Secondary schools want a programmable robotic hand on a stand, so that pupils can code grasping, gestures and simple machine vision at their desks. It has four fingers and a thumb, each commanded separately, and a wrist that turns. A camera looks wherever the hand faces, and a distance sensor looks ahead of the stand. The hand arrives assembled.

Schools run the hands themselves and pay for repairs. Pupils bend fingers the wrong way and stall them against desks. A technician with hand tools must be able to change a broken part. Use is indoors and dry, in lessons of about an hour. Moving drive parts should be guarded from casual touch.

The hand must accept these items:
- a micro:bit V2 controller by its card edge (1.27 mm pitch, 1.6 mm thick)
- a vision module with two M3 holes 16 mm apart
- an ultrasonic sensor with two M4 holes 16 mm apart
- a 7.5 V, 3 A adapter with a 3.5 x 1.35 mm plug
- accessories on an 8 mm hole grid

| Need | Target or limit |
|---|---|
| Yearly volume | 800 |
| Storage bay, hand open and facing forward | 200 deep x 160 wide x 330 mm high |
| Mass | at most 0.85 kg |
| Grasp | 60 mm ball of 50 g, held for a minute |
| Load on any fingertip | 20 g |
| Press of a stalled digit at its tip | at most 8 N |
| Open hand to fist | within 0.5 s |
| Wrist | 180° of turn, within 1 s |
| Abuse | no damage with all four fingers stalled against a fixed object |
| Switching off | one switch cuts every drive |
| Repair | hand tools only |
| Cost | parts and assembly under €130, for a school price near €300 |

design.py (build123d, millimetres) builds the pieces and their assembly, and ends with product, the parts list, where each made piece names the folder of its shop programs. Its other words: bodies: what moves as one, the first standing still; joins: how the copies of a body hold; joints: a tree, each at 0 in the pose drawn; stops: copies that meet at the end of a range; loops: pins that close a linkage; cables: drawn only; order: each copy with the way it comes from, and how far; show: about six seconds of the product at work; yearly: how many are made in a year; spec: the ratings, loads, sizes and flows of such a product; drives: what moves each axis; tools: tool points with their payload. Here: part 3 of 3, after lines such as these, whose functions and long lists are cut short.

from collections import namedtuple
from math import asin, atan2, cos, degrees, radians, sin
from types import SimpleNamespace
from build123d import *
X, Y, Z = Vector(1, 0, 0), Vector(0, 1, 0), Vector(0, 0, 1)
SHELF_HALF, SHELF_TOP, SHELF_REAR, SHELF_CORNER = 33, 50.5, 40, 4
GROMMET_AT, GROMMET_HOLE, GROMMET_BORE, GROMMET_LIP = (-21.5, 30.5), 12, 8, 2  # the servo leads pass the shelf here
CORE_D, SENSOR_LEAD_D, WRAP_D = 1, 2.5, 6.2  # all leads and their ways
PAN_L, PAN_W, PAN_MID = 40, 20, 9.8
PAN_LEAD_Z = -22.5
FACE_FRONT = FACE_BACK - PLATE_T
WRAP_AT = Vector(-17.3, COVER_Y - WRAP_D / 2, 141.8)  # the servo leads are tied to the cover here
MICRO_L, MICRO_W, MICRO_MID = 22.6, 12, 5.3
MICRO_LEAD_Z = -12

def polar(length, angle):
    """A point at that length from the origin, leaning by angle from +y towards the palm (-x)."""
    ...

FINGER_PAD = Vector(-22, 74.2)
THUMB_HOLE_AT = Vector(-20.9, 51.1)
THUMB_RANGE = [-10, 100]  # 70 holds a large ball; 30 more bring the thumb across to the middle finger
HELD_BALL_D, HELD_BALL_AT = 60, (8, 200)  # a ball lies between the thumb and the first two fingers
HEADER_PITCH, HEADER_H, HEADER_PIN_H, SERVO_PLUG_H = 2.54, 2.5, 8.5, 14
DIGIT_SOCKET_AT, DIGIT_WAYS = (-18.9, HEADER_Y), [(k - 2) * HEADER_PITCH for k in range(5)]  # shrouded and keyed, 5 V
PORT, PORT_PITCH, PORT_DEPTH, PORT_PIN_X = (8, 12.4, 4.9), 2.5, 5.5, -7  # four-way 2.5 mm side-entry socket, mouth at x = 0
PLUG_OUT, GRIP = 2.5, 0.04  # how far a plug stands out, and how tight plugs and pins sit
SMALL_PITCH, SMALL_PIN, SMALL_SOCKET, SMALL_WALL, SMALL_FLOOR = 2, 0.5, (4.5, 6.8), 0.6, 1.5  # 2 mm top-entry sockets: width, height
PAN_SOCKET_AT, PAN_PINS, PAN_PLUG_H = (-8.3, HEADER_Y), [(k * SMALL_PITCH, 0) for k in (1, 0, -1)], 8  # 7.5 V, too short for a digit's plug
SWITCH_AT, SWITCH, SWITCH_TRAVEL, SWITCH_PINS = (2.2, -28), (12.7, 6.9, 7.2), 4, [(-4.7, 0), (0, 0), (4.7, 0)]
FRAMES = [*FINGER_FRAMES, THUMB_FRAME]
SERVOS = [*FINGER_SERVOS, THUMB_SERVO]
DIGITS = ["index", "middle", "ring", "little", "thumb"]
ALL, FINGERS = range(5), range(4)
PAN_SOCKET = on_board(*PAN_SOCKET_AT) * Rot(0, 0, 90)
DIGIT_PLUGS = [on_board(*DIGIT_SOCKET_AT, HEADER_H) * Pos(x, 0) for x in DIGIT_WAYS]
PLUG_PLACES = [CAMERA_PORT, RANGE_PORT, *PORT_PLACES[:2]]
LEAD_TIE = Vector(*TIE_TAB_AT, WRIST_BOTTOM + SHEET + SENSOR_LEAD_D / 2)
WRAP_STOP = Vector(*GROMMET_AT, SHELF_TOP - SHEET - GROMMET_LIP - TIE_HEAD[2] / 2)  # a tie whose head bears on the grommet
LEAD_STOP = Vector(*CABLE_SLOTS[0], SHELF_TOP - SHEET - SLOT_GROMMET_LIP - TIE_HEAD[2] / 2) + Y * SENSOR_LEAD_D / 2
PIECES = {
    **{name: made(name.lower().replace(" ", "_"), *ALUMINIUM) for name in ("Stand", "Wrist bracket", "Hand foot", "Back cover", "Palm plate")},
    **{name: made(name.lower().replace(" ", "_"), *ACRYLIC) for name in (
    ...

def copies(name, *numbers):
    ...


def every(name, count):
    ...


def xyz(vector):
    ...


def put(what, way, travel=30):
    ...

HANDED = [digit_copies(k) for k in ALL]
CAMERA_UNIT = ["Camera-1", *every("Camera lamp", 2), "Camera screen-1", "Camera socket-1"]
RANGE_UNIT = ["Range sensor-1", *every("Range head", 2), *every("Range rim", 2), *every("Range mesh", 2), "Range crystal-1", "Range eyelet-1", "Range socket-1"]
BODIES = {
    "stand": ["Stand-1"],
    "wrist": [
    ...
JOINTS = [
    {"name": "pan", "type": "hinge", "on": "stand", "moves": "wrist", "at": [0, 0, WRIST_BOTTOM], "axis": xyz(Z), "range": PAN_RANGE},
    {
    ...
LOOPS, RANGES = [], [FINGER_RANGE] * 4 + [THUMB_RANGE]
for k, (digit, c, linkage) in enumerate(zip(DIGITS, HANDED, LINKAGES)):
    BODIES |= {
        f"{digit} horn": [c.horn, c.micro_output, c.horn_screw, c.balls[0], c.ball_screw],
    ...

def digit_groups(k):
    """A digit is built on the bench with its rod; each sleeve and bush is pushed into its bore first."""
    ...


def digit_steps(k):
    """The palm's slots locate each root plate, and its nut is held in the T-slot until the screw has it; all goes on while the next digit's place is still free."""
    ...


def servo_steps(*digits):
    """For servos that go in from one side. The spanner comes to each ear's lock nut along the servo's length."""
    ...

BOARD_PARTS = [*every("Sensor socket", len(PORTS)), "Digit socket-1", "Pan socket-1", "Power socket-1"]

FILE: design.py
ORDER = [
    *[group for k in ALL for group in digit_groups(k)],
    {"group": "hand", "steps": [
        {"put": ["Palm plate-1"]}, *servo_steps(*FINGERS[:3]),
        put(every("Ear block", 2), -Y), *servo_steps(4), *servo_steps(3),  # the little finger's servo shuts in the thumb's ear nut, so it comes last
        put(every("Front pillar", 4), -Y), put(every("Front pillar screw", 4), Y), put(every("Back pillar", 4), Y, 40), put(every("Back pillar screw", 4), -Y),
        *[step for k in FINGERS for step in digit_steps(k)],
        put(["Upper front plate-1", "Lower front plate-1"], -Y), put(every("Front plate screw", 4), -Y), *digit_steps(4),
        put("Back cover-1", Y, 50), put(every("Cover screw", 4), Y),
    ]},
    {"group": "board", "steps": [
        {"put": ["Expansion board-1"]}, put(["Edge socket-1", "Edge contacts-1"], Z), put(BOARD_PARTS, Z), put(["Power switch-1", "Switch lever-1"], Z),
    ]},
    {"group": "wrist bracket", "steps": [{"put": ["Wrist bracket-1"]}, put(every("Camera standoff", 2), -Y)]},
    {"group": "hand foot", "steps": [{"put": ["Hand foot-1"]}, put(every("Upright nut", 4), -Y, 40)]},
    {"put": ["Stand-1"]}, {"put": every("Pan nut", 4), "path": [xyz(-10 * Z), xyz(70 * Y)]},
    put(["Grommet-1", "Slot grommet-1"], Z),
    put(every("Foot", 4), -Z), put(every("Foot screw", 4), Z, 60), put(every("Board pillar", 4), Z, 60), put(every("Board screw", 4), -Z),
    put(every("Range spacer", 2), -Y), put(RANGE_UNIT, -Y, 40), put(every("Range screw", 2), -Y, 40), put(every("Range nut", 2), Y, 160), put("Sensor plug-2", Y, 160),
    put(["Pan servo-1", "Pan output-1"], Z, 60), put(every("Pan screw", 4), Z),
    put("Disc horn-1", Z), put("Disc centre screw-1", Z), put("@wrist bracket", Z), {"put": every("Disc screw", 4), "path": [xyz(12 * Z), xyz(150 * Y)]},
    put(CAMERA_UNIT, Y, 150), put(every("Camera screw", 2), Y, 150), {"put": ["Sensor plug-1"], "path": [xyz(-7 * Z), xyz(150 * Y)]},
    put("@hand foot", Z, 40), put(every("Hand screw", 4), Z, 40), put("@hand", Z, 60), put(every("Upright screw", 4), Y, 130),
    put("@board", Z, 280), put(copies("Board screw", 5, 6, 7, 8), Z, 280), put("Controller-1", Y, 70),
    *[put(plug, Z, 280) for plug in (*every("Servo plug", len(DIGIT_WAYS)), "Pan plug-1")], put(copies("Sensor plug", 3, 4), -X),
    *[{"put": [f"{name} tie-1"], "in_place": "tied"} for name in ("Cover", "Wrist", "Wrap stop", "Lead stop")],
]


def cable(diameter, stations):
    return {"d": diameter, "finish": "black plastic", "through": [[body, xyz(at), xyz(Vector(way).normalized())] for body, at, way in stations]}


def lead(cores, stations, first, last, twist=0):
    """A lead's cores: side by side by the steps first and last at its two ends, and bunched on the way between, where they turn by twist."""
    side, before, bunched = first, stations[0][2], []
    for body, at, way in stations[1:-1]:
        way = Vector(way).normalized()
        side, before = side - (before + way) * side.dot(way) / (1 + before.dot(way)), way  # carried round the bend without twist
        side = side.rotate(Axis((0, 0, 0), way), twist / (len(stations) - 1))
        bunched.append((body, Plane(at, x_dir=side, z_dir=way), way))
    spread = CORE_D / 2 / sin(radians(180 / cores))
    (body_a, at_a, way_a), (body_b, at_b, way_b) = stations[0], stations[-1]
    return [cable(CORE_D, [
        (body_a, Vector(at_a) + first * (n - (cores - 1) / 2), way_a),
        *[(body, plane.from_local_coords(polar(spread, 360 * ((cores - 1) / 2 - n) / cores)), way) for body, plane, way in bunched],
        (body_b, Vector(at_b) + last * (n - (cores - 1) / 2), way_b),
    ]) for n in range(cores)]


def on_wrist(*stations):
    return [("wrist", at, way) for at, way in stations]


def on_stand(*stations):
    return [("stand", at, way) for at, way in stations]


def plug_end(k, way=1):
    """Where the wires leave a sensor plug."""
    return (PLUG_PLACES[k] * Pos(PLUG_OUT, 0, PORT[2] / 2)).position, Plane(PLUG_PLACES[k]).x_dir * way


def bundle(shift):
    """From the tie on the back cover, in a slack loop that gives the hand its half turn, through the shelf's grommet"""
    return [
        *on_wrist((shift + WRAP_AT + 2 * Z, -Z), (shift + WRAP_AT - 3 * Z, -Z), (shift + (-27, 28, 116), (-0.4, 1, 0))),
        *on_stand(
            (shift + (-30, 52, 94), (0.2, 0.1, -1)), (shift + (-20, 42, 72), (0.3, -1.3, -1)), (shift + (*GROMMET_AT, SHELF_TOP), -Z), (shift + WRAP_STOP - 2 * Z, -Z),
        ),
    ]


def to_plug(top):
    """From under the shelf up into the top of a servo's plug"""
    return on_stand(((top.X, 37.5, 34), Y), ((top.X, 43, 40), Z), ((top.X, 48.5, 46), Y), (top, -Z))


def through_slot(shift):
    return on_stand((LEAD_STOP + shift + 7 * Z, -Z), (LEAD_STOP + shift - 2 * Z, -Z))

PALM_WAYS = [  # from each servo through the palm plate's slot, or the little finger's round its edge, and down behind it
    [((9.6, -22.2, 159.6), (-0.8, 0.6, 0.5)), ((7.1, -21, 162.6), (-0.7, 0.3, 1)), ((4.6, -16.5, 165), Y), ((4.6, -4.5, 165), Y), ((0, 3, 157), (-0.7, 0, -0.7)), ((-10, 3.5, 151.5), (-1, 0.4, -0.3))],
    [((1.2, -17.5, 165), Y), ((1.2, -4.5, 165), Y), ((-3, 4.6, 159), (-0.8, 0, -0.5)), ((-13, 5.6, 154), (-1, 0.5, -0.7))],
    [((-7.8, -24.1, 164.4), X), ((-2.2, -18, 165), Y), ((-2.2, -6, 165), Y), ((-8.5, 1.5, 160), (-0.8, 0.2, -0.5)), ((-16.5, 5, 154.5), (-0.5, 0.5, -0.7))],
    [((-28.3, -23.3, 153.3), (-0.7, 0.2, -0.2)), ((-35.5, -15, 150.5), Y), ((-29, -4.5, 151), (1, 0.5, 0)), ((-21, 0.5, 151), (0.6, 1, -0.2))],
    [((-17.4, -1.8, 157), (0, 0.9, -0.5))],
]
#   A full grip with both sensors draws 2.05 A, and 2.35 A while the wrist turns at its rated torque. The pan servo's start or stall raises this to 2.95 A,
#   within the adapter's 3 A, so the board has no spare 5 V outlets
# 7.5 V: pan servo (0.9 A at stall) on output 5 of the PWM driver, by its own three-core lead and 2 mm socket. Each servo holds its own bridge and potentiometer.
# 5 V 3 A from the step-down converter, 2.57 A used: digit servos (0.45 A each at stall) on outputs 0 to 4, by five three-core leads in the wrap and the
#   shrouded socket; camera (0.3 A) and range sensor (20 mA), with I2C, from the two sockets on the left.
#   Both sensor leads are wired straight, way 1 to way 1: 5 V, ground, SDA, SCL
# 3.3 V 0.2 A from a regulator with its own diode and reservoir on the inlet: PWM driver, and the controller (0.1 A) behind a diode that blocks its USB supply.
CABLES = [
    *[core for k, (servo, way) in enumerate(zip(SERVOS, PALM_WAYS)) for core in lead(3, [
        *on_wrist((servo.from_local_coords((MICRO_L / 2 - MICRO_MID, 0, MICRO_LEAD_Z)), servo.x_dir), *way), *bundle(polar(1.8, 72 * k - 90)), *to_plug(DIGIT_PLUGS[4 - k].position + SERVO_PLUG_H * Z),
    ], servo.y_dir * CORE_D, Y * HEADER_PITCH)],
    cable(WRAP_D, bundle(Vector())),
    *lead(3, [
        *on_stand(((0, PAN_MID - PAN_L / 2, SHELF_TOP + PAN_LEAD_Z), -Y), ((-7, -17, 27), -X), ((-14, -10, 25), Y), ((-13, 24, 28), (0, 1, 0.2))),
        *to_plug(PAN_SOCKET.position + (SMALL_FLOOR + PAN_PLUG_H) * Z),
    ], X * CORE_D, Y * SMALL_PITCH),
    *lead(4, [
        *on_wrist(plug_end(0), (LEAD_TIE - Y, Y), (LEAD_TIE + 5 * Y, Y)), *on_stand(((-42, 24, 67), (-0.3, -0.7, -0.6)), ((-29, 14.5, 58), X)), *through_slot(Vector()),
        *on_stand(((-34, 32, 29), (-0.6, 0.8, -0.1)), ((-54, 66, 26), Y), plug_end(2, -1)),
    ], X * PORT_PITCH, Y * PORT_PITCH),
    *lead(4, [
        *on_stand(plug_end(1), ((-9, -16, 60), -X), ((-19, -3, 58), Y)), *through_slot(-Y * SENSOR_LEAD_D),
        *on_stand(((-34, 26, 24), (-0.6, 0.8, -0.2)), ((-55, 76, 21), Y), plug_end(3, -1)),
    ], X * PORT_PITCH, Y * PORT_PITCH, twist=180),
]

product = {
    "name": "Programmable robotic hand on stand", "yearly": 800, "pieces": PIECES, "bodies": BODIES, "joints": JOINTS, "loops": LOOPS, "order": ORDER, "cables": CABLES,
    "joins": [
        # a socket's or the switch's pins are soldered; they are drawn as one with its body
        *[[copy, "Expansion board-1", "solder"] for copy in (*BOARD_PARTS, "Power switch-1", "Edge contacts-1")],
        # plugs and the controller are held by their spring contacts, and pull off by hand
        *[[plug, "Digit socket-1", "press"] for plug in every("Servo plug", len(DIGIT_WAYS))], ["Pan plug-1", "Pan socket-1", "press"],
        *[[plug, socket, "press"] for plug, socket in zip(every("Sensor plug", 4), ("Camera socket-1", "Range socket-1", "Sensor socket-1", "Sensor socket-2"))],
        ["Controller-1", "Edge socket-1", "press"],
        ["Edge contacts-1", "Edge socket-1", "press"],
        # clinched: the sheet flows into a groove under each one's serrated or hexagon head
        *[[nut, sheet, "press"] for name, count, sheet in (("Pan nut", 4, "Stand-1"), ("Upright nut", 4, "Hand foot-1"), ("Camera standoff", 2, "Wrist bracket-1")) for nut in every(name, count)],
        ["Cover tie-1", "Back cover-1", "tie"], ["Wrist tie-1", "Wrist bracket-1", "tie"],
    ],
    "stops": [{"joint": "power", "at": end, "between": ["Switch lever-1", "Power switch-1"]} for end in (0, SWITCH_TRAVEL)],
    "drives": [
        {"joint": "pan", "by": ["Pan servo-1", "Pan output-1"], "rated": 0.25, "peak": 0.75, "speed": 375},
        *[{"joint": digit, "by": [c.micro_servo, c.micro_output], "rated": 0.05, "peak": 0.15, "speed": 500} for digit, c in zip(DIGITS, HANDED)],
    ],
    "tools": [
        {"on": "Palm plate-1", "at": [HELD_BALL_AT[0], FACE_FRONT - HELD_BALL_D / 2, HELD_BALL_AT[1]], "payload_kg": 0.05},
        *[{"on": c.tip, "at": xyz(frame.from_local_coords(FINGER_PAD if k in FINGERS else THUMB_HOLE_AT)), "payload_kg": 0.02} for k, (c, frame) in enumerate(zip(HANDED, FRAMES))],
    ],
    "show": [
        {"move": {"pan": 50}, "seconds": 0.8},
        {"move": {"little": 70, "ring": 70, "thumb": THUMB_RANGE[1]}, "seconds": 0.8},
        {"move": {"pan": -45}, "seconds": 1.1},
        {"move": {"middle": 70, "index": 70}, "seconds": 0.8},
        {"move": {"pan": 45}, "seconds": 1.1},
        {"move": {digit: low for digit, (low, _) in zip(DIGITS, RANGES)}, "seconds": 0.7},
        {"move": {"pan": 0, **{digit: 0 for digit in DIGITS}}, "seconds": 0.7},
    ],
    "spec": {
        "size": [177, None, 295],
        "grams": 730,
        "volts": 7.5,
        "work": [{"drive": digit, "by": "motor", "out": f"{digit} knuckle", "travel": 40, "newtons": 100, "rated": 150} for digit in ("index", "thumb")],  # N mm, with the servo stalled
        "loads": [{"on": c.tip, "newtons": 2.4 if k in FINGERS else 5.3, "way": xyz(Y)} for k, c in enumerate(HANDED)],  # the most that a stalled servo gives at the tip
    },
}
